**Kick-off: six-legged walking robot for gait research**

University groups that study how insects walk need a hexapod to try control ideas on. They run it indoors on a dry, flat track, and repair it themselves with hand tools. We expect to build 5 a year.

**What it must do**
- Place each foot freely: fore and aft, sideways and in height. Stride at least 50 mm, foot lift at least 50 mm.
- Walk slowly. A gait cycle takes 20 s or more, often on three feet, so legs hold their load for long spells.
- Walk within a track 550 mm wide.
- Carry 0.5 kg: a pocket computer 62 to 78 mm wide with its add-ons, put in and taken out without tools.
- Pitch the front pair of legs at least 40 degrees up and down against the rest of the body, for climbing trials. For gait measurements the body must stay straight without relying on a drive.
- Report the load on each foot, obstacles ahead of each leg and at both front corners, and light at nose and tail.

**Limits**
- At most 7 kg with batteries, so that one person can lift it off the track.
- 0.6 h per charge at an average of 45 W. The labs charge 11.1 V batteries.
- Commands arrive over the labs' nine-pin RS-232 cable.
- One switch on the robot must cut all drives.
- One set of leg spares must serve any of the six positions.

We have our own machining, sheet metal, printing, finishing and electronics assembly. Regular suppliers cover castings, mouldings, gears, springs, heat treatment and coatings.

# The design

**What one foot has to carry**

I plan on 5.4 kg for the robot and 0.5 kg of payload. The drawn pieces come to about 6.1 kg before leads, which raises every foot load below by 12%. On three feet, two stand on one side and one on the other, so the single foot takes half: 5.9 × 9.81 / 2 = 28.9 N. With cycles of 20 s or more this is a holding load, so I size the drives on rated torque and leave stall torque for accidents.

**Leg lengths that a small servo can hold**

Free foot placement takes three driven joints: swing, lift and knee. I use one digital servo throughout, with 2.9 N m at stall and an estimated 1.5 N m rated. The links are 35, 65 and 115 mm long, and the feet stand 160 mm from the midline.

The lift axis lies 118 mm out. Its lever to the foot is 42 mm at mid-stance and 46 mm at both ends of a 60 mm stride, which needs 28.9 × 0.046 = 1.33 N m. A wider stance would be steadier, but feet at 190 mm would need 28.9 × 0.072 = 2.1 N m.

Lifting a foot 60 mm straight up would fold the knee to 173 degrees, and it stops at 140. The foot therefore moves 60 mm outward as it rises. The knee then needs 112 degrees, and the lift joint 102 of its 105.

The swing axis leans 30 degrees outward. This turns the lift range of -45 to 105 degrees into 75 degrees above and below level.

**Joints held on both sides**

Hanging each link on the servo's output is the simplest joint, but the foot's load would then bend that short shaft: 28.9 N × 70 mm = 2.0 N m at the hip. Instead, a pin stands under each leg servo in line with its output, and the driven link runs on two 686 bearings 54 mm apart. The more heavily loaded hip bearing sees about 52 N.

A splined 42CrMo4 shaft carries torque to a spring coupling, which grips a hollow spigot on the link. The coupling is rated 3 N m against the 2.9 N m stall, and it gives a little when a foot strikes. Cone-point screws sit in countersunk cross holes, so torque passes by form and not by friction.

The hip mounts, stirrups, link 1 and thigh bars are milled from 6061. Thirty legs a year do not justify tooling. Shoulder screws in reamed 4 mm holes keep pin and output in line. The shin is a 6 mm laser-cut plate with a turned tube screwed to it. Left and right legs use the same pieces.

**A foot that weighs its load**

A plunger slides in an acetal bush and presses a spring, a puck and a force-sensing resistor. The spring has 8.9 N/mm and is fitted 0.4 mm short. After 4 mm of travel it gives 8.9 × 4.4 = 39 N, above the 28.9 N of a standing foot. There the plunger meets a shoulder in the tube, which takes any overload past the sensor.

**A back that bends and can be locked**

The front hips sit 56.5 mm ahead of the back axis. If one front foot carried half the weight at the front of its stride, the back would need 28.9 × 0.0865 = 2.5 N m. A servo driving directly has 1.5, so I gear it 20 to 60 teeth: 1.5 × 3 × 0.95 = 4.3 N m rated. Travel is 45 degrees each way. The servo then turns 270 degrees, too far for its own potentiometer, so this one is bought without an end stop and reads a potentiometer on the back axis.

For gait work, two 6 mm brass rods slide through acetal guides across the joint. Holding the trunk with the servo alone would rely on a drive. For climbing, the rods are drawn out 202 mm and laid aside.

**Trunk and computer holder**

The trunk is a box of 3 mm side plates on 10 mm square bars, closed by 2 mm floors and lids. Laser cutting and single bends suit five a year, and the lids come off with a key. The computer sits in a printed PA12 holder on a raised deck. Its pads stand 60 mm apart and open to 80 mm against springs of 6 to 14 N.

**Power and leads**

Two 11.1 V, 1.6 Ah packs feed the servos through a 7.4 V, 40 A regulator, and two small packs feed the logic. Servo packs inside the trunk would be better protected, but each change would mean taking off the deck and lid. They go on the flanks under hook-and-loop straps. That limits the middle legs to 40 degrees of aft swing, and walking uses 16.

Nineteen stalled servos would draw 19 × 6.5 = 123.5 A. The controller therefore starts them one by one and backs off from a blocked leg. Each servo has an 8 A fuse.

One 6 mm harness serves each leg. Its plug passes an oblong port in the side plate, and the grommet is pushed home behind it. Plugs of different pin-outs do not interchange.

**Building and repairing it**

Each leg is built on the bench and screwed to its side plate from inside. The floor, lower bars, hinge cheeks, back drive and board form the core. The back shaft goes through next, then the side plates, upper bars, lids, deck, rods and packs. To change a leg, the straps, rods, deck and lids come off, the harness is unplugged and drawn out through its port, and four screws are undone.

**Check against the brief**

- Foot placing: met, with three driven joints in each leg. Stride and lift are 60 mm each, against 50.
- Slow walking on three feet: not shown. It takes 1.33 N m at 5.4 kg, but 1.49 at the drawn 6.1 kg, against an estimated 1.5. Before release the robot must get lighter or the lift servos stronger. To be tested warm.
- Track width: met, about 460 mm of the 550 with feet lifted on both sides.
- Payload: 0.5 kg is included in the loads, and is to be tested with the lift servos. Widths of 62 to 78 mm are met, without tools.
- Mass: met at about 6.1 kg before leads, against 7 kg, to be weighed. At 6.1 kg the lift servos need 1.49 N m, which leaves no margin.
- Front pitch: met, 45 degrees each way where 40 are asked. At walking height the front legs' first links touch a flat floor at about 30 degrees down, so the full travel needs a drop ahead or a higher stance.
- Straight body: held without a drive. Play of 0.4 mm in guides 54 and 91 mm apart allows up to 0.7 degrees of nod, plus flex. To be measured.
- Sensing: all fitted; the foot's reading is to be tested under side load, which rubs the plunger in its bush. Each foot has a force sensor and each shin a range sensor. There are two ultrasonic sensors in front, and light sensors at nose and tail.
- Running time: met at the 45 W average, 35.5 Wh / 45 W = 0.79 h for the 0.6 h needed. Unbroken walking on three feet takes an estimated 11 A at 7.4 V, or 81 W, and lasts only 0.44 h.
- Charging: met, all four packs are 11.1 V.
- Serial cable: met, with a nine-pin socket at the tail.
- Stop: met, one deck switch disables the servo regulator. There are no brakes, so the robot then sinks.
- Leg spares: met. The made pieces, servos and sensors of one leg fit all six positions. The harnesses differ in length between front, middle and rear, so each set of spares holds three, one of each length, marked with its place. A single harness made to the longest run would leave slack in the other places, and the trunk has no room set aside for it.
- Hand tools: met for changing a leg. Inside a leg, bearings are pressed into their seats, and those on the pins are also glued, so changing one by hand isn't shown. The puller and the order of work have to be settled.
- Dry indoor use: met. Nothing beyond the servo cases and bearing shields is sealed.

Two weak spots remain. The screw heads under link 1 clear the floor by only about 27 mm, and the rear harness loops hang lower still, which limits rough ground. No switch reports the rods, so if they are left in they take the back drive's full 8.3 N m stall. This stays open: either the rods and guides are worked out for that load, or a switch at the first guide must block the back drive.

design.py (build123d, millimetres) builds the pieces and their assembly, and ends with product, the parts list, where each made piece names the folder of its shop programs. Its other words: bodies: what moves as one, the first standing still; joins: how the copies of a body hold; joints: a tree, each at 0 in the pose drawn; stops: copies that meet at the end of a range; couples: gears, screws, belts and cables; springs: their two ends; cables: drawn only; order: each copy with the way it comes from, and how far; show: about six seconds of the product at work; yearly: how many are made in a year; spec: the ratings, loads, sizes and flows of such a product; drives: what moves each axis; tools: tool points with their payload; balances: it walks, flies, swims or balances; tolerances: datums, sizes and fits that matter, by piece. Part 1 of 3:

FILE: design.py
"""The head points to -x, the left side is -y."""

import math
from collections import defaultdict

from build123d import *


# Threads and holes
PITCH = {2: 0.4, 3: 0.5, 4: 0.7}
CLEAR = {2: 2.4, 3: 3.4}
LEAD_IN = 0.3
EDGE_BREAK = 0.3  # milled on the cut edges of the main floor and lid, which are too long for the tumbler
FIT_D, FIT_DEPTH, FIT_PLAY, FIT_THREAD = 4, 2.5, 0.03, 6  # M3 shoulder screws in reamed holes locate what they fasten

# Servo. Its frame serves every joint: z along the output, zero under the lugs, x along the case.
SERVO_L, SERVO_W, SERVO_NOSE = 40, 20, 10
SERVO_BELOW, SERVO_ABOVE, LUG_T = 26.5, 10.5, 2.5
LUG_X, LUG_Y = (-14, 34), 5  # standard servo lugs, 48 x 10
LUG_HOLES = [(x, y) for x in LUG_X for y in (-LUG_Y, LUG_Y)]
FITTED_LUGS, PLAIN_LUGS = LUG_HOLES[::3], LUG_HOLES[1:3]
SERVO_MID = SERVO_L / 2 - SERVO_NOSE
WINDOW_L, WINDOW_W, WINDOW_R = 40.5, 20.5, 2.2
LEAD_Z, LEAD_NOTCH, LEAD_WAY = -23.5, 6.4, 6  # the lead leaves the output end of the case; a notch passes it through a plate, an open slot through a post
WINDOW_END = SERVO_MID - WINDOW_L / 2
SPLINE_D, SPLINE_ROOT, SPLINE_TEETH = 6, 5.4, 24  # 24-tooth servo spline
SPLINE_Z, SPLINE_L = 12, 3.5
SOCKET_L, SOCKET_PILOT, SOCKET_PLAY, SOCKET_MOUTH = 3.8, 4.3, 0.04, 6.6

# Joint
PLATE_T = 6
BEARING_D, BEARING_BORE, BEARING_W, INNER_RING = 13, 6, 5, 8.2  # 686 ball bearing
SEAT_D, PIN_D, JOURNAL_D, COLLAR_D, LIP_D = 12.99, 5.97, 5.99, 8, 10.5  # seats are M7 against a shoulder, pins take retaining compound, journals slide in
DRIVE_Z, IDLER_Z = 18, -31  # inner faces of the driven link's two plates
FLOOR_Z, FLOOR_T, IDLER_FLOAT, POST_THREAD = -29.5, 2.7, 0.5, 8.5  # the float takes up the servo's height and the plates' thickness
PIN_END = IDLER_Z - BEARING_W - LEAD_IN
HUB_D, HUB_END, SHAFT_END, SHAFT_BORE = 10, 17, 46.5, 3.2
RING_D, RING_H = 17, 1.5
SPIGOT_D, SPIGOT_H, SPIGOT_BORE = 11.96, 10, 6.5
RELIEF_D, RELIEF_H = 9, 0.5  # clears the inner ring
COUPLING_D, COUPLING_L, COUPLING_Z, COUPLING_BORES = 19, 25, 26, (12, 6.02)
# Each hub of a coupling drives by two opposite cone-point screws, which sit in the countersunk mouths of a cross hole.
SPIGOT_SET, SHAFT_SET = (4, SPIGOT_D, 3.8), (17.5, JOURNAL_D, 3)  # height in the coupling, diameter of what is gripped, countersink
SET_HOLE, SET_L, SET_TIP = 1.5, 5, 0.4
STIRRUP_L = 56

# Lower and upper edge of the trunk's side plates, above the floor
BELLY, SIDE_H = 62, 56
BACK = BELLY + SIDE_H

# Leg
HIP_X, HIP_Y, HIP_Z, HIP_TILT = (-172.5, -22.5, 172.5), 88, BELLY + 31, 30
COXA_L, THIGH_L, SHIN_L = 35, 65, 115
HIP_DROP = 9.5  # the hip servo's lugs lie so far below the lift axis
HIP_W, HIP_NOSE, HIP_TOP, HIP_BOTTOM, HIP_HEEL = 28, 20.5, HIP_Z + 16, HIP_Z - 6, 41.2
HIP_POCKET_X, HIP_POCKET, HIP_POCKET_H = 45, (8, 13), 6
HIP_SCREWS, HIP_THREAD = [(x, z) for x in (-9, 9) for z in (HIP_Z + 2.5, HIP_Z + 11)], 8
BLOCK_L, BLOCK_W, BLOCK_SCREW = 55, 26, 9.5
COXA_W, COXA_RISER, COXA_TAIL_T, COXA_RELIEF = 24, 15, 3, 0.3
COXA_IN, COXA_OUT = COXA_L - BLOCK_W / 2, COXA_L + BLOCK_W / 2
COXA_TOP = HIP_DROP - SERVO_MID + BLOCK_L / 2
COXA_BOTTOM = COXA_TOP - BLOCK_L
COXA_SCREWS = [(COXA_L + x, 0) for x in (-BLOCK_SCREW, BLOCK_SCREW)]
EYE_D, BAR_W, BLEND_R = 20, 12, 6
SPACER_D, SPACER_Y, SPACER_THREAD, LOBE = 7, -8.8, 8, (15, 11)
SPACER_HEAD_D, SPACER_HEAD_L, SPACER_FILLET = 9, 1, 0.5  # a head at each end carries the tongue; the waist between them clears link 1 and the shin
TONGUE_W, TONGUE_H, TONGUE_SLOT = 4.96, 3, (11, 5, 1.7)  # a tongue on each end of the spacer keys the thigh's two bars against twist
TIE_X, SHIN_TIE_X, HARNESS_D = 46.5, -22, 6
SHIN_W, SHIN_TOP, SHIN_TAIL_W = 28, -39, 19
SHIN_SCREWS = (44, 52)
GUARD, GUARD_TOP, GUARD_EDGE = (52, 22, 1.5), -35, 3
RANGER_AT, RANGER_EARS = (29, 17.5), 37
RANGER_HOLES = [(RANGER_AT[0] + x, RANGER_AT[1]) for x in (0, RANGER_EARS)]
AMP_X = -4

# Foot, measured along the shin from the knee
TUBE_D, TUBE_TOP, TUBE_STEP, TUBE_END = 20, 39, 57, 99
SENSOR_X, SENSOR_D, SENSOR_T, SENSOR_TAIL = 64, 8, 0.5, (6, 7)
SENSOR_SLOT, SLOT_FLOOR = (10.4, 2), 2.5  # the sensor slides in from the side, and its flat tail stays in the slot
SENSOR_SEAT, BOSS_D = 8.2, 4  # the seat centres the sensor, and the puck's boss presses inside its 5 mm sensing spot
PUCK_BORE, HEAD_BORE, FOOT_THREAD = 12, 15, 16  # M16 x 1
PUCK_D, PUCK_T, PUCK_BOSS, GUIDE_D, GUIDE_L = 11.6, 3.5, 1.5, 6.8, 3
SPRING_D, SPRING_WIRE, SPRING_COILS, SPRING_L, SPRING_FREE = 10, 1.2, 3.5, 16, 16.4  # 9 N/mm, from 3.5 N to 39 N at the shoulder, to EN 15800 grade 1
HEAD_D, HEAD_T, PLUNGER_D, FOOT_TRAVEL = 14.6, 3, 9.9, 4
BUSH_L, BUSH_BORE, BUSH_RIM, BUSH_FLATS, BUSH_NECK = 12, 10, 1.5, 18, (14.4, 2)
TIP_R, TIP_H, TIP_SOCKET = 9, 10, 5
BALL_X = SHIN_L - TIP_R
SLOT_X, THREAD_X = SENSOR_X + SENSOR_SLOT[1] / 2, TUBE_END - BUSH_L - 1
SPRING_X = SENSOR_X + SENSOR_T + PUCK_T
HEAD_X = SPRING_X + SPRING_L
PLUNGER_L = SHIN_L - TIP_H + TIP_SOCKET - HEAD_X

# Trunk
INSIDE, SIDE_T, SHEET_T, BEND_R = 32, 3, 2, 2
OUTSIDE = INSIDE + SIDE_T
LID_TOP = BACK + SHEET_T
MAIN_X, FRONT_X = (-100, 195), (-201, -132)
BAR, BAR_HOLE_Y, BAR_THREAD = 10, 19, 8
BAR_Z = (BELLY + BAR / 2, BACK - BAR / 2)
CHEEK_BARS, MAIN_BARS, FRONT_BARS, GUIDE_BAR = (-93, -48), (130, 187), (-193, -139), -2
# A lead's plug passes its bare port; the grommet is on the lead, and is pushed home behind it.
PORT_D, WIDE_PORT, PORT_Z = 11, (12.5, 21, 3), BELLY + 26  # round for the JST plugs; wide for the 12-way Micro-Fit and the XT60
PORT_X = [hip + aft for hip, aft in zip(HIP_X, (23, 23, -23))]
BACK_X, BACK_Z, KNUCKLE_R = -116, BELLY + SIDE_H / 2, 15
MODULE, PINION_TEETH, WHEEL_TEETH, BACKLASH = 0.8, 20, 60, 0.06
CENTRES = MODULE * (PINION_TEETH + WHEEL_TEETH) / 2
PINION_W, WHEEL_W, WHEEL_HUB, WHEEL_PCD, WHEEL_FILLET = 6, 5, (30, 1), 22, 0.8
WHEEL_NECK, NECK_FLATS, NECK_FLATS_L = 8.8, 8, 3.1  # bears on the inner ring, and turns the potentiometer
BACK_BEARING_D, BACK_INNER_RING, BACK_SEAT_D, BACK_LIP_D = 15, 8.9, 14.99, 12.5  # 696 ball bearing
STUB_L, PINION_BUSH = 3, (6.02, 8.02, 4)  # the pinion's outer end runs in a bush in the side plate: bore, outside, length
BUSH_SEAT = 8
POT_D, POT_T, POT_ROTOR, POT_EAR_T, POT_EARS = 20, 3, 11, 1.2, [(9, y) for y in (-11, 11)]
CHEEK_Y, CHEEK_NOSE, CHEEK_L, CHEEK_H, CHEEK_THREAD = 16, 12, 72, 36, 7.75
BACK_SHAFT_L, CLIP_GROOVE, CLIP_W, END_PLAY = 75, 5, 0.75, 0.2
ROD_D, ROD_X, ROD_Y, ROD_Z, ROD_THREAD = 6, (-210, 5), 9, LID_TOP + 5, 8
ROD_TIP = (3, 5)  # diameter and length of the taper that finds the guides
GUIDE_W, GUIDE_H, GUIDE_FOOT, GUIDE_BORE, GUIDE_MOUTH = 8, 10, 3, 6.4, 8
YOKE_T, DRAG_PAD_X = 3, -155  # the pad drags on the rods and keeps them where they are pushed
GUIDE_FACE = FRONT_BARS[0] - GUIDE_W / 2
SPLINT_STOP_L, SPLINT_OUT = GUIDE_FACE - ROD_X[0], ROD_X[1] - GUIDE_FACE  # a post on the yoke meets the first guide
SONAR_AT, SONAR_TURN, SONAR_BOX, SONAR_SCREW, SONAR_PLUG = (-221, 43), 25, (20, 28, 36), 9, 8
SERIAL_Z, SERIAL_SCREW, SERIAL_HOLE, SERIAL_CUT = BELLY + 30, 12.5, 3.1, (19.5, 11)  # nine-pin D shell

# Packs, deck and holder
PACK, PACK_X, PACK_Y, PACK_Z = (88, 28, 34), 58, 54, BELLY + 23
TRAY_L, TRAY_R, TRAY_FOOT, TRAY_SCREWS, TRAY_SCREW_Z = 88, 4, BELLY + 2, (-34, 34), BELLY + 7
FENCE_X, FENCE_L, FENCE_TOP = 39, 34, PACK_Z + 20  # the tray's upturned edge keeps the middle leg off the pack
FENCE_PAD, PAD_TOP = (FENCE_L + 2, 21, 1), FENCE_TOP + 1  # stands over the fence's cut edges
FENCE_Y = PACK_Y + PACK[1] / 2 + FENCE_PAD[2]
SHELF_EDGE = FENCE_Y - BEND_R
STRAP_W, STRAP_T, PACK_STRAP_X, TRAY_SLOT = 20, 1.5, 72, (52, 9)
LOGIC_PACK, TRUNK_STRAP_X, STRAP_TOP = (30, 15, 55), -70, LID_TOP + 17
LOGIC_PLUG, LOGIC_PLUG_AT = (22, 6, 4), (-30, 32)
LOGIC_FUSE, LOGIC_FUSE_X = (12, 3, 3), -8
LENS_AT = (6, -12, -8)
POST_D, POST_H = 6, 20
POSTS = [(x, y) for x in (8, 76) for y in (-26, 26)]
DECK_X, DECK_W, DECK_T, DECK_Z = (-8, 126), 84, 3, LID_TOP + POST_H
DECK_VENT = (72, 36, 5)  # over the regulator's fins
HOLDER_Z = DECK_Z + DECK_T
HOLDER_BASE, HOLDER_TOP, HOLDER_X, HOLDER_WALL = (105, 78, 14), (88, 66, 13), 36, 2.5
JAW, JAW_X, JAW_GAP = (43, 6, 33), 24.5, 0.4
# Each jaw slides on a sprung rod, and a finger keeps it upright. The pads stand 60 apart, and open to 80.
JAW_TRAVEL, JAW_ROD_X, JAW_ROD_Z, JAW_GUIDE_L, JAW_PLAY, FINGER = 10, 5.5, 5.5, 16, 0.3, (6, 16, 5)
JAW_ROD_D, JAW_ROD_STEP, JAW_ROD_HEAD, JAW_ROD_SLOT, JAW_ROD_THREAD = 5, 6.5, (9, 2), 1, 8
JAW_SPRING_D, JAW_SPRING_WIRE, JAW_SPRING_COILS, JAW_SPRING_L, JAW_SPRING_FREE = 8.2, 0.7, 7, 24, 31  # 6 N shut, 14 N open
DOCK, DOCK_PLUG, DOCK_Z = (8.5, 26, 26), (16, 18, 7), 33.5  # the end stop with the computer's plug
PAD = (39, 16, 3)
SHELF_Z = PACK_Z - PAD[2]
REGULATOR, REGULATOR_X, REGULATOR_SCREW = (68, 44, 17), 46, 26
SWITCHES, SWITCH_CUT = [(112, -8), (112, 8)], (19.2, 12.9)
FUSES = [(103, y) for y in (-23, 23)]
LID_PORTS = LOGIC_PORT, DATA_PORT, SENSOR_PORT = (96, 14), (174, 14), (145, 0)
POWER_PORT, POWER_D, POWER_POLES = (94, -6), 4.5, (-3.6, 3.6)
TAIL_AMPS, NOSE_AMP_Z = [(168, -16), (152, 20)], BELLY + 36

# Boards
BOARD, BOARD_X, BOARD_Z = (150, 56, 1.6), 45, BELLY + 6
BOARD_HOLES = [(x, y) for x in (-71, 0, 71) for y in (-24, 24)]
STANDOFF_D = 4.2
SOCKET_X, SOCKET_Y = (-52, 17, 50), 19  # leg sockets, from the board's middle
SOCKETS = {"servo rail": (68, -6), "left logic": (62.5, 9), "right logic": (70, 10), "back": (-61, 0), "nose": (-70, 0), "left sonar": (-70, -11), "right sonar": (-70, 11),
           "left tail": (54, -5), "right tail": (54, 5), "serial": (44, 6.5), "regulator": (44, 0), "holder": (44, -6.5)}
AMP, AMP_HOLES = (28, 18, 1.6), [(-11, 6), (11, 6)]
AMP_LEAD, AMP_SENSOR = (-6, -4.5), (6, -4.5)  # sockets
CELL_AT, CELL_D, CELL_H = (11, -12.5), 5, 2

POSE = {"L1": (15, 131, 12), "L2": (-28, 96, 0), "L3": (3, 110, 0), "R1": (-22, 110, 0), "R2": (-30, 120, 0), "R3": (-36, 137, 26)}
# The controller limits each joint. The middle hips turn 60 each way, but the packs on the flanks leave their legs 40 aft; 3 further on, the coupling meets the tray's fence.
SWING_RANGE, LIFT_RANGE, KNEE_RANGE, BACK_RANGE = ((-70, 70), (-40, 60), (-70, 70)), (-45, 105), (20, 140), 45
STRIDE, STEP_HEIGHT, TRACK, STEP_OUT = 60, 60, 160, 60

UP = (Align.CENTER, Align.CENTER, Align.MIN)
DOWN = (Align.CENTER, Align.CENTER, Align.MAX)
CUT = Mode.SUBTRACT


def sin(degrees):
    return math.sin(math.radians(degrees))


def cos(degrees):
    return math.cos(math.radians(degrees))


def frame(origin, z, x=None):
    """A place with its z axis, and its x axis where that matters."""
    return Location(Plane(origin, x_dir=x, z_dir=z))


# Features that many pieces share. Plain holes and threads cut downward from the places in use.
def tapped(d, depth):
    """A blind thread, with the tap drill three pitches deeper."""
    core, deep = d - PITCH[d], depth + 3 * PITCH[d]
    Cylinder(d / 2, depth, align=DOWN, mode=CUT)
    Cylinder(core / 2, deep, align=DOWN, mode=CUT)
    with Locations((0, 0, -deep)):
        Cone(0, core / 2, 0.3 * core, align=DOWN, mode=CUT)


def bored(d, depth, lead_in=0):
    Cylinder(d / 2, depth, align=DOWN, mode=CUT)
    if lead_in:
        Cone(d / 2, d / 2 + lead_in, lead_in, align=DOWN, mode=CUT)


def fit_seat():
    """Takes a shoulder screw's shoulder, at the mouth of its thread."""
    bored(FIT_D, FIT_DEPTH)


def cone_seats(d, mouth):
    """A cross hole along y through a round of diameter d, countersunk at both ends."""
    with Locations(*[frame((0, side * d / 2, 0), (0, side, 0)) for side in (-1, 1)]):
        bored(SET_HOLE, d / 2)
        Cone(SET_HOLE / 2, mouth / 2, (mouth - SET_HOLE) / 2, align=DOWN, mode=CUT)


def spline_points(play=0):
    radii = ((SPLINE_D + play) / 2, (SPLINE_ROOT + play) / 2)
    return [(radii[k % 2] * cos(180 * k / SPLINE_TEETH), radii[k % 2] * sin(180 * k / SPLINE_TEETH)) for k in range(2 * SPLINE_TEETH)]


def spline_socket():
    """The socket for the servo's spline, up from z = 0."""
    with BuildSketch() as socket:
        Polygon(*spline_points(SOCKET_PLAY), align=None)
    extrude(socket.sketch, SOCKET_L, mode=CUT)
    Cylinder(SPLINE_ROOT / 2, SOCKET_PILOT, align=UP, mode=CUT)
    Cone(SOCKET_MOUTH / 2, SHAFT_BORE / 2, (SOCKET_MOUTH - SHAFT_BORE) / 2, align=UP, mode=CUT)


def turned(*profile):
    """Revolves (diameter, z) corners about z."""
    with BuildSketch(Plane.XZ) as half:
        Polygon(*[(d / 2, z) for d, z in profile], align=None)
    revolve(half.sketch, Axis.Z)


def gear_outline(teeth):
    pitch_r = MODULE * teeth / 2
    base, root, tip = pitch_r * cos(20), pitch_r - 1.25 * MODULE, pitch_r + MODULE

    def involute(r):
        angle = math.acos(min(base / r, 1))
        return math.degrees(math.tan(angle) - angle)

    def flank(r, tooth, side):
        angle = 360 * tooth / teeth + side * (90 / teeth - math.degrees(BACKLASH / 2 / pitch_r) + involute(pitch_r) - involute(r))
        return (r * cos(angle), r * sin(angle))

    start = max(base, root)
    with BuildSketch() as outline:
        with BuildLine():
            for k in range(teeth):
                for side in (-1, 1):
                    ThreePointArc(flank(start, k, side), flank((start + tip) / 2, k, side), flank(tip, k, side))
                    if start > root:
                        Line(flank(root, k, side), flank(start, k, side))
                Line(flank(tip, k, -1), flank(tip, k, 1))
                Line(flank(root, k, 1), flank(root, k + 1, -1))
        make_face()
    return outline.sketch


def drive_eye(x):
    """Bearing seat, ring and coupling spigot on a plate from z = 0 to PLATE_T."""
    with Locations((x, 0, PLATE_T)):
        Cylinder(RING_D / 2, RING_H, align=UP)
        Cylinder(SPIGOT_D / 2, SPIGOT_H - LEAD_IN, align=UP)
        with Locations((0, 0, SPIGOT_H)):
            Cone(SPIGOT_D / 2, SPIGOT_D / 2 - LEAD_IN, LEAD_IN, align=DOWN)
            bored(SPIGOT_BORE, SPIGOT_H + PLATE_T)
    with Locations((x, 0, COUPLING_Z + SPIGOT_SET[0] - DRIVE_Z)):
        cone_seats(*SPIGOT_SET[1:])
    with Locations(frame((x, 0, 0), (0, 0, -1))):
        bored(SEAT_D, BEARING_W, LEAD_IN)
        bored(RELIEF_D, BEARING_W + RELIEF_H)


def idler_eye(x, seat=SEAT_D, lip=LIP_D):
    """Bearing seat with a lip, open at z = PLATE_T."""
    with Locations((x, 0, PLATE_T)):
        bored(seat, BEARING_W, LEAD_IN)
        bored(lip, PLATE_T)


def servo_cradle(length, width, top):
    """Two posts and a floor round the servo, with the idler pin under the output. The servo comes in from +y, its lead through the slot."""
    with BuildSketch(Plane.XY.offset(FLOOR_Z)) as plan:
        with Locations((SERVO_MID, 0)):
            RectangleRounded(length, width, 1.5)
    extrude(plan.sketch, top - FLOOR_Z)
    with Locations((SERVO_MID, 0, FLOOR_Z + FLOOR_T)):
        Box(WINDOW_L, width, -FLOOR_Z, align=UP, mode=CUT)
    collar = IDLER_Z + IDLER_FLOAT
    turned((0, FLOOR_Z), (COLLAR_D, FLOOR_Z), (COLLAR_D, collar), (PIN_D, collar), (PIN_D, PIN_END + LEAD_IN), (PIN_D - 2 * LEAD_IN, PIN_END), (0, PIN_END))
    with Locations(*[(x, y, top) for x, y in LUG_HOLES]):
        tapped(3, POST_THREAD)
    with Locations(*[(x, y, top) for x, y in FITTED_LUGS]):
        fit_seat()
    with Locations((0, -LEAD_WAY / 2, LEAD_Z)):
        Box(length, width, LEAD_WAY, align=(Align.MAX, Align.MIN, Align.CENTER), mode=CUT)


# Leg
def hip_section(y, z):
    """A point of the trunk's cross section as (x, z) in the hip servo's frame."""
    y, z = y - HIP_Y, z - HIP_Z
    return (z * sin(HIP_TILT) - y * cos(HIP_TILT), y * sin(HIP_TILT) + z * cos(HIP_TILT) + HIP_DROP)


def hip_screw_places():
    inward = (cos(HIP_TILT), 0, -sin(HIP_TILT))
    return [((hip_section(OUTSIDE, z)[0], y, hip_section(OUTSIDE, z)[1]), inward) for y, z in HIP_SCREWS]


def hip_profile():
    top, bottom = hip_section(OUTSIDE, HIP_TOP), hip_section(OUTSIDE, HIP_BOTTOM)
    slope = math.tan(math.radians(HIP_TILT))
    ridge, heel = (top[0] + top[1] / slope, 0), (HIP_HEEL, bottom[1] + (bottom[0] - HIP_HEEL) * slope)
    with BuildSketch() as side:
        Polygon((-HIP_NOSE, 0), (-HIP_NOSE, -PLATE_T), (HIP_HEEL, -PLATE_T), heel, bottom, top, ridge, align=None)
        fillet(side.vertices().sort_by_distance((HIP_HEEL, -PLATE_T))[0], 3.2)
        fillet(side.vertices().sort_by_distance(ridge)[0], 6.5)
    return side.sketch


def make_hip_mount():
    with BuildPart() as mount:
        extrude(Plane.XZ * hip_profile(), HIP_W / 2, both=True)
        with BuildSketch():
            Circle(HIP_NOSE)
            Rectangle(HIP_Y, HIP_W, align=(Align.MIN, Align.CENTER))
        extrude(amount=-2 * HIP_NOSE, mode=Mode.INTERSECT)
        with BuildSketch():
            with Locations((SERVO_MID, 0)):
                RectangleRounded(WINDOW_L, WINDOW_W, WINDOW_R)
            with Locations((WINDOW_END, 0)):
                Circle(LEAD_NOTCH / 2)
            with Locations((HIP_POCKET_X, 0)):
                RectangleRounded(*HIP_POCKET, WINDOW_R)
            with Locations(*LUG_HOLES):
                Circle(FIT_D / 2)
        extrude(amount=-HIP_POCKET_H, mode=CUT)
        with Locations(*[frame(at, way) for at, way in hip_screw_places()]):
            tapped(3, HIP_THREAD)
    return mount.part


def make_stirrup():
    with BuildPart() as stirrup:
        servo_cradle(STIRRUP_L, SERVO_W, -PLATE_T)
    return stirrup.part


def block_screw_places():
    return [((SERVO_MID + end * BLOCK_L / 2, y, -PLATE_T / 2), (end, 0, 0)) for end in (-1, 1) for y in (-BLOCK_SCREW, BLOCK_SCREW)]


def make_coxa_block():
    with BuildPart() as block:
        servo_cradle(BLOCK_L, BLOCK_W, 0)
        with Locations(*[frame(at, way) for at, way in block_screw_places()]):
            bored(3, (BLOCK_L - WINDOW_L) / 2)
            fit_seat()
    return block.part


def coxa_plan():
    with BuildSketch() as plan:
        Circle(COXA_W / 2)
        Rectangle(COXA_OUT, COXA_W, align=(Align.MIN, Align.CENTER))
        fillet(plan.vertices().group_by(Axis.X)[-1], 4)
    return plan.sketch


def make_coxa_top_plate():
    seat = COXA_TOP - DRIVE_Z
    with BuildPart() as plate:
        extrude(coxa_plan(), seat + COXA_TAIL_T)
        with Locations((COXA_RISER, 0, PLATE_T)):
            Box(COXA_OUT, COXA_W, seat, align=(Align.MAX, Align.CENTER, Align.MIN), mode=CUT)
        with Locations((COXA_IN - COXA_RELIEF, 0, 0)):
            Box(COXA_OUT, COXA_W, seat, align=(Align.MIN, Align.CENTER, Align.MIN), mode=CUT)
        drive_eye(0)
        with Locations(*[(x, y, seat + COXA_TAIL_T) for x, y in COXA_SCREWS]):
            bored(FIT_D, COXA_TAIL_T + seat)
    return plate.part


def make_coxa_bottom_plate():
    seat = COXA_BOTTOM - IDLER_Z + PLATE_T
    with BuildPart() as plate:
        extrude(coxa_plan(), seat)
        with Locations((COXA_IN, 0, PLATE_T)):
            Box(COXA_OUT, COXA_W, seat, align=(Align.MAX, Align.CENTER, Align.MIN), mode=CUT)
        idler_eye(0)
        with Locations(*[(x, y, seat) for x, y in COXA_SCREWS]):
            bored(FIT_D, seat)
    return plate.part


def thigh_plan():
    """Both bars of the thigh, centred; the lobe keeps the spacer out of the shin's way."""
    with BuildSketch() as plan:
        Rectangle(THIGH_L, BAR_W)
        with GridLocations(THIGH_L, 0, 2, 1):
            Circle(EYE_D / 2)
        with Locations((0, SPACER_Y)):
            SlotOverall(*LOBE)
        fillet([v for v in plan.vertices() if abs(abs(v.Y) - BAR_W / 2) < 0.01], BLEND_R)
        with Locations((0, SPACER_Y)):
            Circle(CLEAR[3] / 2, mode=CUT)
    return plan.sketch


def tongue_slot(z):
    """Takes the spacer's tongue, from z up."""
    with BuildSketch(Plane.XY.offset(z)) as slot:
        with Locations((0, SPACER_Y)):
            RectangleRounded(*TONGUE_SLOT)
    extrude(slot.sketch, TONGUE_H, mode=CUT)


def make_thigh_drive_bar():
    with BuildPart() as bar:
        extrude(thigh_plan(), PLATE_T)
        for x in (-THIGH_L / 2, THIGH_L / 2):
            drive_eye(x)
        tongue_slot(0)
    return bar.part


def make_thigh_idler_bar():
    with BuildPart() as bar:
        extrude(thigh_plan(), PLATE_T)
        for x in (-THIGH_L / 2, THIGH_L / 2):
            idler_eye(x)
        tongue_slot(PLATE_T - TONGUE_H)
    return bar.part


def make_thigh_spacer():
    """Its shoulders set the bars apart; the tongues end short of their slots' floors."""
    span, tongue = DRIVE_Z - IDLER_Z, TONGUE_H - LEAD_IN
    with BuildPart() as spacer:
        turned((0, -tongue), (SPACER_HEAD_D, -tongue), (SPACER_HEAD_D, span + tongue), (0, span + tongue))
        with BuildSketch(Plane.XZ):
            with Locations((SPACER_D / 2, span / 2)):
                RectangleRounded(SPACER_D, span - 2 * SPACER_HEAD_L, SPACER_FILLET, align=(Align.MIN, Align.CENTER))
        revolve(axis=Axis.Z, mode=CUT)
        with Locations(Pos(0, 0, span + tongue), Pos(0, 0, -tongue) * Rot(180, 0, 0)):
            tapped(3, SPACER_THREAD)
            with GridLocations(0, TONGUE_W + 3, 1, 2):
                Box(SPACER_HEAD_D, 3, tongue, align=DOWN, mode=CUT)
    return spacer.part


def make_joint_shaft():
    hub, collar, end = HUB_END - SPLINE_Z, DRIVE_Z - SPLINE_Z, SHAFT_END - SPLINE_Z
    with BuildPart() as shaft:
        turned((SHAFT_BORE, 0), (HUB_D, 0), (HUB_D, hub), (COLLAR_D, hub), (COLLAR_D, collar), (JOURNAL_D, collar), (JOURNAL_D, end - LEAD_IN), (JOURNAL_D - 2 * LEAD_IN, end), (SHAFT_BORE, end))
        spline_socket()
        with Locations((0, 0, COUPLING_Z + SHAFT_SET[0] - SPLINE_Z)):
            cone_seats(*SHAFT_SET[1:])
    return shaft.part


def make_shin_plate():
    """A finger beside the tube carries the range sensor."""
    half, tail, ((near, ear), (far, _)) = SHIN_W / 2, SHIN_TAIL_W / 2, RANGER_HOLES
    root = near + 12
    with BuildPart() as plate:
        with BuildSketch() as plan:
            Polygon((SHIN_TOP - 1, -half), (19, -half), (29, -tail), (TUBE_STEP, -tail), (TUBE_STEP, tail), (root, tail), (root, ear - 4), (far + 4.5, ear - 4), (far + 4.5, ear + 4.5), (near - 5, ear + 4.5),
                    (near - 12, half), (SHIN_TOP - 1, half), align=None)
            with BuildSketch(mode=Mode.INTERSECT):
                Circle(-SHIN_TOP)
                Rectangle(SHIN_L, SHIN_L, align=(Align.MIN, Align.CENTER))
            fillet([v for v in plan.vertices() if not root - 1 < v.X < TUBE_STEP + 1 and abs(v.Y) > tail - 1], 3)
            fillet([v for v in plan.vertices() if abs(v.X - root) < 1], 1.5)
            with BuildSketch(mode=CUT) as lightening:
                Polygon((21, -8), (41, 1), (21, 10), align=None)
                fillet(lightening.vertices(), 2)
            with Locations((-SERVO_MID, 0)):
                RectangleRounded(WINDOW_L, WINDOW_W, WINDOW_R, mode=CUT)
            with Locations((-WINDOW_END, 0)):
                Circle(LEAD_NOTCH / 2, mode=CUT)
            with Locations(*[(-x, y) for x, y in LUG_HOLES]):
                Circle(FIT_D / 2, mode=CUT)
            with Locations(*[(x, 0) for x in SHIN_SCREWS]):
                Circle(CLEAR[3] / 2, mode=CUT)
            with Locations(*RANGER_HOLES):
                Circle(3 / 2, mode=CUT)
        extrude(amount=PLATE_T / 2, both=True)
        with Locations(*[frame((AMP_X + x, side * half, 0), (0, side, 0)) for x, _ in AMP_HOLES for side in (-1, 1)]):
            bored(2, (SHIN_W - WINDOW_W) / 2)
    return plate.part


def make_shin_guard():
    """Covers the knee servo on the side toward the trunk; its holes lie on y = 0."""
    length, width, thickness = GUARD
    with BuildPart() as guard:
        with BuildSketch():
            with Locations((GUARD_TOP + length / 2, width / 2 - GUARD_EDGE)):
                RectangleRounded(length, width, 2)
            with BuildSketch(mode=CUT) as windows:
                Polygon((-35, 10), (-8, 4), (-8, 16), align=None)
                Polygon((-4, 4), (16, 10), (-4, 16), align=None)
                fillet(windows.vertices(), 1)
            with Locations(*[(AMP_X + x, 0) for x, _ in AMP_HOLES]):
                Circle(CLEAR[2] / 2, mode=CUT)
        extrude(amount=thickness / 2, both=True)
    return guard.part


def make_shin_tube():
    """Along z as the shin counts it; the flat that takes the shin plate faces +x."""
    stop, floor = HEAD_X - FOOT_TRAVEL, SENSOR_X + SENSOR_T
    with BuildPart() as tube:
        turned((0, TUBE_TOP), (TUBE_D - 2, TUBE_TOP), (TUBE_D, TUBE_TOP + 1), (TUBE_D, TUBE_END), (FOOT_THREAD, TUBE_END), (FOOT_THREAD, THREAD_X), (HEAD_BORE, THREAD_X), (HEAD_BORE, stop), (PUCK_BORE, stop), (PUCK_BORE, floor),
               (SENSOR_SEAT, floor), (SENSOR_SEAT, SENSOR_X), (0, SENSOR_X))
        with Locations((-PLATE_T / 2, 0, TUBE_STEP)):
            Box(TUBE_D, TUBE_D, TUBE_STEP, align=(Align.MIN, Align.CENTER, Align.MAX), mode=CUT)
        with Locations(*[frame((-PLATE_T / 2, 0, z), (1, 0, 0)) for z in SHIN_SCREWS]):
            bored(3, TUBE_D / 2)
        with BuildSketch(Plane.YZ.offset(SLOT_FLOOR)):
            with Locations((0, SLOT_X)):
                SlotOverall(*SENSOR_SLOT)
        extrude(amount=TUBE_D / 2, mode=CUT)
    return tube.part


def make_foot_puck():
    with BuildPart() as puck:
        turned((0, 0), (BOSS_D, 0), (BOSS_D, PUCK_BOSS), (PUCK_D, PUCK_BOSS), (PUCK_D, PUCK_T), (GUIDE_D, PUCK_T), (GUIDE_D, PUCK_T + GUIDE_L), (0, PUCK_T + GUIDE_L))
    return puck.part


def make_foot_spring():
    with BuildPart() as spring:
        Cylinder(SPRING_D / 2, SPRING_L, align=UP)
        Cylinder(SPRING_D / 2 - SPRING_WIRE, SPRING_L, align=UP, mode=CUT)
    return spring.part


def make_foot_plunger():
    with BuildPart() as plunger:
        turned((0, -GUIDE_L), (GUIDE_D, -GUIDE_L), (GUIDE_D, 0), (HEAD_D, 0), (HEAD_D, HEAD_T), (PLUNGER_D, HEAD_T), (PLUNGER_D, PLUNGER_L - 0.5), (PLUNGER_D - 1, PLUNGER_L), (0, PLUNGER_L))
    return plunger.part


def make_foot_bush():
    neck_d, neck = BUSH_NECK[0], BUSH_L - BUSH_NECK[1]
    with BuildPart() as bush:
        turned((BUSH_BORE, 0), (FOOT_THREAD - 1.4, 0), (FOOT_THREAD, 0.7), (FOOT_THREAD, neck), (neck_d, neck), (neck_d, BUSH_L), (TUBE_D, BUSH_L), (TUBE_D, BUSH_L + BUSH_RIM), (BUSH_BORE, BUSH_L + BUSH_RIM))
        Box(TUBE_D, BUSH_FLATS, BUSH_L + BUSH_RIM, align=UP, mode=Mode.INTERSECT)  # spanner flats
    return bush.part


# Trunk
def side_holes(bars, hips, ports):
    """What both side plates have: holes for bars and hips, and the harness ports."""
    with BuildSketch() as holes:
        with Locations(*bars, *[(hip + x, z) for hip in hips for x, z in HIP_SCREWS]):
            Circle(CLEAR[3] / 2)
        with Locations(*[(x, PORT_Z) for x in ports]):
            RectangleRounded(*WIDE_PORT)
    return holes.sketch


MAIN_BAR_ENDS = [(x, z) for x in CHEEK_BARS + MAIN_BARS for z in BAR_Z] + [(GUIDE_BAR, BAR_Z[1])]
FRONT_BAR_ENDS = [(x, z) for x in FRONT_BARS for z in BAR_Z]
TRAY_HOLES = [(PACK_X + x, TRAY_SCREW_Z) for x in TRAY_SCREWS]
PINION_AT = (BACK_X + CENTRES, BACK_Z)
WHEEL_HOLES = [(WHEEL_PCD / 2 * cos(a), WHEEL_PCD / 2 * sin(a)) for a in range(45, 360, 90)]


def make_main_side_plate():
    with BuildPart() as plate:
        with BuildSketch() as plan:
            with Locations((MAIN_X[0], BELLY)):
                Rectangle(MAIN_X[1] - MAIN_X[0], BACK - BELLY, align=Align.MIN)
            fillet(plan.vertices(), BEND_R + 0.5)
            add(side_holes(MAIN_BAR_ENDS, HIP_X[1:], PORT_X[1:]), mode=CUT)
            with Locations(*TRAY_HOLES):
                Circle(3 / 2, mode=CUT)
            with Locations(PINION_AT):
                Circle(BUSH_SEAT / 2, mode=CUT)
            with Locations((PACK_X + 10, BELLY + 31)):
                with GridLocations(56, 0, 2, 1):
                    RectangleRounded(48, 34, 5, mode=CUT)
        extrude(amount=SIDE_T)
    return plate.part


def make_front_side_plate():
    with BuildPart() as plate:
        with BuildSketch() as plan:
            with Locations((FRONT_X[0], BELLY)):
                Rectangle(FRONT_X[1] - FRONT_X[0], BACK - BELLY, align=Align.MIN)
            with Locations((BACK_X, BACK_Z)):
                Rectangle(BACK_X - FRONT_X[1], 2 * KNUCKLE_R, align=(Align.MAX, Align.CENTER))
                Circle(KNUCKLE_R)
            fillet([v for v in plan.vertices() if v.X <= FRONT_X[1] + 0.01], BEND_R + 0.5)
            add(side_holes(FRONT_BAR_ENDS, HIP_X[:1], PORT_X[:1]), mode=CUT)
            with Locations((BACK_X, BACK_Z)):
                Circle(BEARING_BORE / 2, mode=CUT)
                with Locations(*WHEEL_HOLES):
                    Circle(CLEAR[3] / 2, mode=CUT)
        extrude(amount=SIDE_T)
    return plate.part


def bar_holes(bars):
    return [(x, y) for x in bars for y in (-BAR_HOLE_Y, BAR_HOLE_Y)]


def angle_sheet(corner, run, rise, width, y=0):
    """Sheet with one bend. The inner faces meet at corner (x, z); run and rise are signed lengths from there."""
    (x, z), out_x, out_z = corner, -math.copysign(SHEET_T, run), -math.copysign(SHEET_T, rise)
    with BuildSketch(Plane.XZ.offset(-y)) as section:
        Polygon((x + run, z), (x, z), (x, z + rise), (x + out_x, z + rise), (x + out_x, z + out_z), (x + run, z + out_z), align=None)
        fillet(section.vertices().sort_by_distance((x, z))[0], BEND_R)
        fillet(section.vertices().sort_by_distance((x + out_x, z + out_z))[0], BEND_R + SHEET_T)
    extrude(section.sketch, width / 2, both=True)


STANDOFFS = [(BOARD_X + x, y) for x, y in BOARD_HOLES]
NOSE_HOLES = [(x, NOSE_AMP_Z + y) for x, y in AMP_HOLES]
NOSE_PORT, NOSE_TOP = (0, BELLY + 18), BACK - 0.5
SONAR_PORTS = [(HIP_X[0], y) for y in (-23, 23)]
TAIL_HOLES = [(x + u, y + v) for x, y in TAIL_AMPS for u, v in AMP_HOLES]
LID_WINDOWS = [(sum(CHEEK_BARS) / 2, 0), ((CHEEK_BARS[1] + GUIDE_BAR) / 2, 0)]
REGULATOR_HOLES = [(REGULATOR_X + x, 0) for x in (-REGULATOR_SCREW, REGULATOR_SCREW)]


def make_main_floor():
    with BuildPart() as floor:
        angle_sheet((MAIN_X[1], BELLY), MAIN_X[0] - MAIN_X[1], LID_TOP - BELLY, 2 * OUTSIDE)
        with BuildSketch(Plane.XY.offset(BELLY)):
            with Locations(*bar_holes(CHEEK_BARS + MAIN_BARS)):
                Circle(CLEAR[3] / 2)
            with Locations(*STANDOFFS):
                Circle(STANDOFF_D / 2)
        extrude(amount=-SHEET_T, mode=CUT)
        with BuildSketch(Plane.YZ.offset(MAIN_X[1])):
            with Locations((0, SERIAL_Z)):
                RectangleRounded(*SERIAL_CUT, 2)
                with GridLocations(2 * SERIAL_SCREW, 0, 2, 1):
                    Circle(SERIAL_HOLE / 2)
        extrude(amount=SHEET_T, mode=CUT)
    return floor.part


def make_front_floor():
    with BuildPart() as floor:
        angle_sheet((FRONT_X[0], BELLY), FRONT_X[1] - FRONT_X[0], NOSE_TOP - BELLY, 2 * OUTSIDE)
        with Locations(*[(x, y, BELLY) for x, y in bar_holes(FRONT_BARS)]):
            bored(CLEAR[3], SHEET_T)
        with BuildSketch(Plane.YZ.offset(FRONT_X[0])):
            with Locations(*NOSE_HOLES):
                Circle(2 / 2)
            with Locations(NOSE_PORT):
                Circle(PORT_D / 2)
        extrude(amount=-SHEET_T, mode=CUT)
    return floor.part


def make_main_lid():
    with BuildPart() as lid:
        with BuildSketch():
            with Locations((MAIN_X[0], 0)):
                RectangleRounded(MAIN_X[1] - MAIN_X[0] - 0.5, 2 * OUTSIDE, 2, align=(Align.MIN, Align.CENTER))
            with Locations(*bar_holes(CHEEK_BARS + MAIN_BARS + (GUIDE_BAR,)), *POSTS, *REGULATOR_HOLES):
                Circle(CLEAR[3] / 2, mode=CUT)
            with Locations(*TAIL_HOLES):
                Circle(2 / 2, mode=CUT)
            with Locations(*LID_WINDOWS):
                RectangleRounded(32, 50, 4, mode=CUT)
            with Locations(*LID_PORTS):
                Circle(PORT_D / 2, mode=CUT)
            with Locations(POWER_PORT):
                RectangleRounded(*WIDE_PORT, mode=CUT)
        extrude(amount=SHEET_T)
    return lid.part


def sonar_place(side):
    """On the sensor's top face, with x the way it looks."""
    return Pos(SONAR_AT[0], side * SONAR_AT[1]) * Rot(0, 0, 180 - side * SONAR_TURN)


def make_front_lid():
    with BuildPart() as lid:
        with BuildSketch() as plan:
            with Locations((FRONT_X[1], 0)):
                Rectangle(FRONT_X[1] - ROD_X[0], 2 * OUTSIDE, align=(Align.MAX, Align.CENTER))
            with Locations(sonar_place(-1) * Pos(7, 0), sonar_place(1) * Pos(7, 0)):
                Rectangle(34, SONAR_BOX[1], align=(Align.MAX, Align.CENTER))
            fillet(plan.vertices(), 3)
            with Locations(sonar_place(-1), sonar_place(1)):
                with GridLocations(0, 2 * SONAR_SCREW, 1, 2):
                    Circle(CLEAR[3] / 2, mode=CUT)
                Circle(4.5, mode=CUT)
            with Locations(*bar_holes(FRONT_BARS)):
                Circle(CLEAR[3] / 2, mode=CUT)
            with Locations(*SONAR_PORTS):
                Circle(PORT_D / 2, mode=CUT)
        extrude(amount=SHEET_T)
    return lid.part


def square_bar(hole):
    with BuildPart() as bar:
        Box(BAR, 2 * INSIDE, BAR)
        with Locations(*[frame((0, side * INSIDE, 0), (0, side, 0)) for side in (-1, 1)]):
            tapped(3, BAR_THREAD)
        with Locations(*[(x, y, BAR / 2) for x, y in bar_holes([0])]):
            bored(hole, BAR)
    return bar.part


def make_cross_bar():
    return square_bar(3)


def make_cheek_bar():
    return square_bar(CLEAR[3])


def cheek_screw_places():
    return [((x - BACK_X, side * CHEEK_H / 2, PLATE_T / 2), (0, side, 0)) for x in CHEEK_BARS for side in (-1, 1)]


def make_hinge_cheek():
    shoulder = CHEEK_BARS[0] - BAR / 2 - BACK_X
    with BuildPart() as cheek:
        with BuildSketch():
            Circle(CHEEK_NOSE)
            Polygon((0, -CHEEK_NOSE), (shoulder, -CHEEK_H / 2), (CHEEK_L, -CHEEK_H / 2), (CHEEK_L, CHEEK_H / 2), (shoulder, CHEEK_H / 2), (0, CHEEK_NOSE), align=None)
            with Locations((CENTRES, 0)):
                with Locations((SERVO_MID, 0)):
                    RectangleRounded(WINDOW_L, WINDOW_W, WINDOW_R, mode=CUT)
                with Locations(*LUG_HOLES):
                    Circle(3 / 2, mode=CUT)
            with Locations(*POT_EARS):
                Circle(2 / 2, mode=CUT)
        extrude(amount=PLATE_T)
        idler_eye(0, BACK_SEAT_D, BACK_LIP_D)
        with Locations(*[frame((CENTRES + x, y, 0), (0, 0, -1)) for x, y in FITTED_LUGS]):
            fit_seat()
        with Locations(*[frame(at, way) for at, way in cheek_screw_places()]):
            tapped(3, CHEEK_THREAD)
    return cheek.part


def make_back_shaft():
    end, shoulder, groove = BACK_SHAFT_L / 2, CHEEK_Y + PLATE_T, OUTSIDE + END_PLAY
    with BuildPart() as shaft:
        turned((0, -end), (JOURNAL_D - 2 * LEAD_IN, -end), (JOURNAL_D, LEAD_IN - end), (JOURNAL_D, shoulder), (COLLAR_D, shoulder), (COLLAR_D, INSIDE - END_PLAY), (JOURNAL_D, INSIDE - END_PLAY), (JOURNAL_D, end - LEAD_IN), (JOURNAL_D - 2 * LEAD_IN, end), (0, end))
        with BuildSketch(Plane.XZ):
            with Locations(*[(CLIP_GROOVE / 2 + 1, side * (groove + CLIP_W / 2)) for side in (-1, 1)]):
                Rectangle(2, CLIP_W)
        revolve(axis=Axis.Z, mode=CUT)
    return shaft.part


def make_back_wheel():
    hub_d, hub_h = WHEEL_HUB
    length = INSIDE - CHEEK_Y - PLATE_T
    with BuildPart() as wheel:
        extrude(Pos(0, 0, hub_h) * gear_outline(WHEEL_TEETH), WHEEL_W, dir=(0, 0, 1))
        Cylinder(hub_d / 2, hub_h, align=UP)
        Cylinder(WHEEL_NECK / 2, length, align=UP)
        fillet([edge for edge in wheel.edges().filter_by(GeomType.CIRCLE) if edge.radius == WHEEL_NECK / 2 and edge.arc_center.Z < length - 1], WHEEL_FILLET)
        with Locations((0, 0, length)):
            with GridLocations(0, NECK_FLATS + 2, 1, 2):
                Box(WHEEL_NECK, 2, NECK_FLATS_L, align=DOWN, mode=CUT)
            bored(BEARING_BORE, length)
            with Locations(*WHEEL_HOLES):
                bored(3, length)
    return wheel.part


def make_back_pinion():
    end = PINION_W + STUB_L
    with BuildPart() as pinion:
        extrude(gear_outline(PINION_TEETH), PINION_W, dir=(0, 0, 1))
        turned((0, PINION_W), (PIN_D, PINION_W), (PIN_D, end - LEAD_IN), (PIN_D - 2 * LEAD_IN, end), (0, end))
        spline_socket()
        Cylinder(SHAFT_BORE / 2, end, align=UP, mode=CUT)
    return pinion.part


def make_splint_rod():
    end, (tip_d, taper) = ROD_X[0] - ROD_X[1], ROD_TIP
    with BuildPart() as rod:
        turned((0, 0), (ROD_D, 0), (ROD_D, end + taper), (tip_d, end), (0, end))
        tapped(3, ROD_THREAD)
    return rod.part


def make_splint_stop():
    return ring(3, ROD_D, SPLINT_STOP_L)


def make_splint_yoke():
    with BuildPart() as yoke:
        with BuildSketch():
            SlotCenterToCenter(2 * ROD_Y, 9)
            with GridLocations(ROD_Y, 0, 3, 1):
                Circle(CLEAR[3] / 2, mode=CUT)
        extrude(amount=YOKE_T)
    return yoke.part


def make_rod_guide():
    with BuildPart() as guide:
        Box(GUIDE_W, 2 * BAR_HOLE_Y + 9, GUIDE_FOOT, align=UP)
        Box(GUIDE_W, 2 * ROD_Y + GUIDE_H, GUIDE_H, align=UP)
        with Locations(*[frame((end * GUIDE_W / 2, y, ROD_Z - LID_TOP), (end, 0, 0)) for end in (-1, 1) for y in (-ROD_Y, ROD_Y)]):
            bored(GUIDE_BORE, GUIDE_W, (GUIDE_MOUTH - GUIDE_BORE) / 2)
        with Locations(*[(x, y, GUIDE_FOOT) for x, y in bar_holes([0])]):
            bored(CLEAR[3], GUIDE_FOOT)
    return guide.part


def make_battery_tray():
    """The left one. x runs outward from the trunk's middle, y aft; a cut through the bend lets the strap pass."""
    corner = (OUTSIDE + SHEET_T, SHELF_Z - SHEET_T)
    with BuildPart() as tray:
        angle_sheet(corner, SHELF_EDGE - corner[0], TRAY_FOOT - corner[1], TRAY_L)
        fillet(tray.edges().filter_by(Axis.Z).group_by(Axis.X)[-1], TRAY_R)
        angle_sheet((FENCE_Y, SHELF_Z), PACK_Y - FENCE_Y, FENCE_TOP - SHELF_Z, FENCE_L, FENCE_X - PACK_X)
        fillet(tray.edges().filter_by(Axis.X).group_by(Axis.Z)[-1], TRAY_R)
        with Locations(*[frame((corner[0], y, TRAY_SCREW_Z), (1, 0, 0)) for y in TRAY_SCREWS]):
            bored(CLEAR[3], SHEET_T)
        with Locations((PACK_Y - PACK[1] / 2, 0, SHELF_Z)):
            Box(PACK[1], *TRAY_SLOT, align=(Align.MAX, Align.CENTER, Align.MAX), mode=CUT)
    return tray.part


def make_right_battery_tray():
    with BuildPart() as tray:
        mirror(make_battery_tray(), Plane.XZ)
    return tray.part


def make_deck_post():
    with BuildPart() as post:
        Cylinder(POST_D / 2, POST_H, align=UP)
        Cylinder(3 / 2, POST_H, align=UP, mode=CUT)
    return post.part


def make_deck():
    with BuildPart() as deck:
        with BuildSketch():
            with Locations((DECK_X[0], 0)):
                RectangleRounded(DECK_X[1] - DECK_X[0], DECK_W, 6, align=(Align.MIN, Align.CENTER))
            with Locations(*POSTS):
                Circle(CLEAR[3] / 2, mode=CUT)
            with Locations(*FUSES):
                Circle(3 / 2, mode=CUT)
            with Locations((REGULATOR_X, 0)):
                RectangleRounded(*DECK_VENT, mode=CUT)
            with Locations(*SWITCHES):
                Rectangle(*SWITCH_CUT, mode=CUT)
        extrude(amount=DECK_T)
    return deck.part

def make_holder():
    """The cradle for the pocket computer: two hollow tiers, open below, with vents in the grooves at both ends."""
    wall, ledge, top = HOLDER_WALL, HOLDER_BASE[2], HOLDER_BASE[2] + HOLDER_TOP[2]
    posts = [(x - HOLDER_X, y) for x, y in POSTS]
    with BuildPart() as holder:
        for (length, width, height), z in ((HOLDER_BASE, 0), (HOLDER_TOP, ledge)):
            with BuildSketch(Plane.XY.offset(z)):
                RectangleRounded(length, width, 8)
            extrude(amount=height)
            fillet(holder.faces().sort_by(Axis.Z)[-1].edges(), 2)
        for (length, width, _), z in ((HOLDER_BASE, ledge), (HOLDER_TOP, top)):
            with BuildSketch():
                RectangleRounded(length - 2 * wall, width - 2 * wall, 8 - wall)
            extrude(amount=z - wall, mode=CUT)
        for z in (3, 8):
            with BuildSketch(Plane.XY.offset(z)):
                RectangleRounded(HOLDER_BASE[0] + 2, HOLDER_BASE[1] + 2, 9)
                RectangleRounded(HOLDER_BASE[0] - 2, HOLDER_BASE[1] - 2, 7, mode=CUT)
            extrude(amount=1.5, mode=CUT)
            with Locations((0, 0, z)):
                Box(HOLDER_BASE[0], DECK_VENT[1], 1.5, align=UP, mode=CUT)
        with Locations(*posts):
            Cylinder(5.5, top - 1, align=UP)
        with Locations(*[(x, y, top) for x, y in posts]):
            bored(7, top - 3)
            bored(CLEAR[3], top)
        with Locations(*[frame((JAW_X - HOLDER_X, side * HOLDER_TOP[1] / 2, ledge + JAW_ROD_Z), (0, side, 0), (side, 0, 0)) for side in (-1, 1)]):
            with Locations((JAW_ROD_X, 0)):
                Box(2 * JAW_ROD_X, 2 * JAW_ROD_Z, JAW_GUIDE_L, align=DOWN)
                bored(JAW_ROD_D + JAW_PLAY, JAW_GUIDE_L)
            with Locations((-JAW_ROD_X, 0)):
                Box(2 * JAW_ROD_X, 2 * JAW_ROD_Z, FINGER[1] - JAW_TRAVEL, align=DOWN)
                Box(FINGER[0] + 2 * JAW_PLAY, FINGER[2] + 2 * JAW_PLAY, FINGER[1] - JAW_TRAVEL, align=DOWN, mode=CUT)
        with Locations((HOLDER_TOP[0] / 2, 0, ledge - 2)):
            Box(DOCK[0], DOCK[1], DOCK[2] + 2, align=(Align.MIN, Align.CENTER, Align.MIN))
        fillet(holder.edges().filter_by(Axis.X).group_by(Axis.Z)[-1], 2)
        with Locations((HOLDER_TOP[0] / 2, 0, DOCK_Z)):
            Box(*DOCK_PLUG, align=(Align.MIN, Align.CENTER, Align.CENTER), mode=CUT)
        with Locations((0, 0, top)):
            with GridLocations(0, 11, 1, 3):
                Box(HOLDER_TOP[0] - 20, 4, 1, align=DOWN, mode=CUT)
    return holder.part


def make_holder_jaw():
    """Slides over the holder's ledge, z = 0; its inner face is y = 0. The ribs are for the fingers that pull it open."""
    length, thickness, height = JAW
    with BuildPart() as jaw:
        with Locations((0, 0, JAW_GAP)):
            Box(length, thickness, height - JAW_GAP, align=(Align.CENTER, Align.MIN, Align.MIN))
        chamfer(jaw.edges().filter_by(Axis.X).group_by(Axis.Z)[-1].sort_by(Axis.Y)[0], 1.8)
        with Locations((0, thickness, 13)):
            with Locations((0, 0, -2), (0, 0, 2)):
                Box(length, 3, 2)
        with Locations((-JAW_ROD_X, 0, JAW_ROD_Z)):
            Box(*FINGER, align=(Align.CENTER, Align.MAX, Align.CENTER))
        chamfer(jaw.faces().sort_by(Axis.Y)[0].edges(), 0.6)
        with Locations(frame((JAW_ROD_X, thickness, JAW_ROD_Z), (0, 1, 0))):
            bored(6.2, 3)
            bored(CLEAR[3], thickness)
    return jaw.part


def make_jaw_rod():
    """From the jaw inward along z. Its step ends the jaw's travel, and its head seats the spring."""
    stop, seat, (head_d, head_t) = JAW_GUIDE_L + JAW_TRAVEL, JAW_GUIDE_L + JAW_SPRING_L, JAW_ROD_HEAD
    with BuildPart() as rod:
        turned((0, 0), (JAW_ROD_D - 2 * LEAD_IN, 0), (JAW_ROD_D, LEAD_IN), (JAW_ROD_D, stop), (JAW_ROD_STEP, stop), (JAW_ROD_STEP, seat), (head_d, seat), (head_d, seat + head_t), (0, seat + head_t))
        with Locations(Rot(180, 0, 0)):
            tapped(3, JAW_ROD_THREAD)
        with Locations((0, 0, seat + head_t)):
            Box(head_d, JAW_ROD_SLOT, JAW_ROD_SLOT, align=DOWN, mode=CUT)  # for the blade that holds it while its screw is tightened
    return rod.part


def make_jaw_spring():
    return ring(JAW_SPRING_D - 2 * JAW_SPRING_WIRE, JAW_SPRING_D, JAW_SPRING_L)


def make_foam_pad():
    with BuildPart() as pad:
        with BuildSketch():
            RectangleRounded(PAD[0], PAD[1], 2)
        extrude(amount=PAD[2])
    return pad.part


def bare_board(size, holes, d):
    with BuildPart() as board:
        with BuildSketch():
            Rectangle(size[0], size[1])
            with Locations(*holes):
                Circle(d / 2, mode=CUT)
        extrude(amount=size[2])
    return board.part


def make_controller_board():
    return bare_board(BOARD, BOARD_HOLES, 3.2)


def make_amplifier_board():
    return bare_board(AMP, AMP_HOLES, 2.2)


# Bought parts
def make_servo_case():
    with BuildPart() as case:
        with BuildSketch(Plane.XY.offset(-SERVO_BELOW)):
            with Locations((SERVO_MID, 0)):
                RectangleRounded(SERVO_L, SERVO_W, 2.5)
        extrude(amount=SERVO_BELOW + SERVO_ABOVE)
        chamfer(case.faces().sort_by(Axis.Z)[-1].outer_wire().edges(), 1)
        with BuildSketch():
            with Locations((SERVO_MID, 0)):
                RectangleRounded(SERVO_L + 14, SERVO_W - 2, 2)
            with Locations(*LUG_HOLES):
                Circle(FIT_D / 2, mode=CUT)
        extrude(amount=LUG_T)
        Cylinder(6.5, SPLINE_Z - 0.5, align=UP)
        with Locations((-SERVO_NOSE, 0, LEAD_Z)):
            Box(4, 5, 4)  # the lead's strain relief
        with Locations((0, 0, SPLINE_Z)):
            bored(COLLAR_D + 0.1, 8)
        with Locations(*[(SERVO_MID, side * SERVO_W / 2, z) for side in (-1, 1) for z in (-9, -12.5, -16, -19.5)]):
            Box(SERVO_L - 8, 1.6, 1.5, mode=CUT)  # heat sink fins
    return case.part


def make_servo_output():
    with BuildPart() as output:
        with Locations((0, 0, SPLINE_Z)):
            Cylinder(COLLAR_D / 2, 7.9, align=DOWN)
        with BuildSketch(Plane.XY.offset(SPLINE_Z)):
            Polygon(*spline_points(), align=None)
        extrude(amount=SPLINE_L)
        with Locations((0, 0, SPLINE_Z + SPLINE_L)):
            bored(3, 7)
    return output.part


def make_coupling():
    inner, outer, (large, small) = 8.5, 15, COUPLING_BORES
    with BuildPart() as coupling:
        turned((large, 0), (COUPLING_D - 1, 0), (COUPLING_D, 0.5), (COUPLING_D, COUPLING_L - 0.8), (COUPLING_D - 1.6, COUPLING_L), (small, COUPLING_L), (small, outer), (large, outer))
        with BuildSketch(Plane.XZ):
            with Locations(*[(COUPLING_D / 2, inner + 0.5 + 1.8 * k) for k in range(4)]):
                Rectangle(1.6, 0.5)  # coils of the spring
        revolve(axis=Axis.Z, mode=CUT)
        with Locations(*[frame((0, side * COUPLING_D / 2, z), (0, side, 0)) for z, _, _ in (SPIGOT_SET, SHAFT_SET) for side in (-1, 1)]):
            bored(4, COUPLING_D / 2)
    return coupling.part


def ring(bore, outside, width):
    with BuildPart() as part:
        Cylinder(outside / 2, width, align=UP)
        Cylinder(bore / 2, width, align=UP, mode=CUT)
    return part.part


def hex_socket(z, across, depth):
    with BuildSketch(Plane.XY.offset(z)) as socket:
        RegularPolygon(across / 2, 6, major_radius=False)
    extrude(socket.sketch, -depth, mode=CUT)


def make_screw(kind, d, length):
    """A shoulder screw's length is that of its shoulder."""
    def tip(start, end):
        return [(d, -start), (d, 0.12 * d - end), (0.76 * d, -end), (0, -end)]

    with BuildPart() as screw:
        if kind == "ISO7380":
            turned((0, 1.65), (2.8, 1.65), (4.8, 1), (5.7, 0.25), (5.7, 0), *tip(0, length))
            hex_socket(1.65, 2, 1.1)
        elif kind == "ISO4762":
            turned((0, 3), (5, 3), (5.5, 2.7), (5.5, 0), *tip(0, length))
            hex_socket(3, 2.5, 1.6)
        elif kind == "shoulder":
            turned((0, 2), (5.5, 2), (6, 1.7), (6, 0), (FIT_D - FIT_PLAY, 0), (FIT_D - FIT_PLAY, -length), *tip(length, length + FIT_THREAD))
            hex_socket(2, 2, 1.6)
        elif kind == "ISO4027":
            turned((0, 0), (d, 0), (d, (d - SET_TIP) / 2 - length), (SET_TIP, -length), (0, -length))
            hex_socket(0, 2, 1.9)
        else:
            turned((0, 0.8 * d), (1.2 * d, 0.8 * d), (2 * d, 0.4 * d), (2 * d, 0), *tip(0, length))
            with Locations(Pos(0, 0, 0.8 * d), Pos(0, 0, 0.8 * d) * Rot(0, 0, 90)):
                Box(d, 0.25 * d, 0.45 * d, align=DOWN, mode=CUT)
    return screw.part


def make_lid_grommet():
    lip, bore = PORT_D + 3, PORT_D - 4
    with BuildPart() as grommet:
        turned((bore, -1.5), (lip - 1, -1.5), (lip, -0.5), (lip, 0), (PORT_D, 0), (PORT_D, SHEET_T), (lip, SHEET_T), (lip, SHEET_T + 0.5), (lip - 1, SHEET_T + 1.5), (bore, SHEET_T + 1.5))
    return grommet.part


def wide_grommet(panel, d, holes):
    """Fills a wide port, and grips the cables that pass it."""
    with BuildPart() as grommet:
        with BuildSketch():
            RectangleRounded(*WIDE_PORT)
        extrude(amount=panel)
        with BuildSketch(Plane.XY.offset(-1.5), Plane.XY.offset(panel)):
            RectangleRounded(WIDE_PORT[0] + 2, WIDE_PORT[1] + 2, WIDE_PORT[2] + 1)
        extrude(amount=1.5)
        with Locations(*[(0, y, panel + 1.5) for y in holes]):
            bored(d, panel + 3)
    return grommet.part


def make_potentiometer():
    with BuildPart() as case:
        Cylinder(POT_D / 2, POT_T, align=UP)
        with BuildSketch():
            for ear in POT_EARS:
                SlotCenterPoint((0.8 * ear[0], 0.8 * ear[1]), ear, 5)
            with Locations(*POT_EARS):
                Circle(2.2 / 2, mode=CUT)
        extrude(amount=POT_EAR_T)
        Cylinder(POT_ROTOR / 2 + 0.05, POT_T, align=UP, mode=CUT)
    return case.part


def make_potentiometer_rotor():
    with BuildPart() as rotor:
        with BuildSketch(Plane.XY.offset(POT_T)):
            Circle(POT_ROTOR / 2)
            with BuildSketch(mode=CUT):
                Circle(WHEEL_NECK / 2 + 0.02)
                Rectangle(POT_ROTOR, NECK_FLATS + 0.02, mode=Mode.INTERSECT)
        extrude(amount=LEAD_IN - POT_T)
    return rotor.part


def make_dock_plug():
    with BuildPart() as plug:
        Box(*DOCK_PLUG, align=(Align.MIN, Align.CENTER, Align.CENTER))
        Box(5, 14, 2.5, align=(Align.MAX, Align.CENTER, Align.CENTER))
    return plug.part


def make_shaft_clip():
    with BuildPart() as clip:
        with BuildSketch():
            Circle(5.5)
            Circle(CLIP_GROOVE / 2, mode=CUT)
            Rectangle(6, 4.1, align=(Align.MIN, Align.CENTER), mode=CUT)
        extrude(amount=0.7)
    return clip.part


def make_foot_tip():
    with BuildPart() as tip:
        with Locations((0, 0, TIP_H - TIP_R)):
            Sphere(TIP_R)
        split(bisect_by=Plane.XY)
        Cylinder(PLUNGER_D / 2, TIP_SOCKET, align=UP, mode=CUT)
    return tip.part
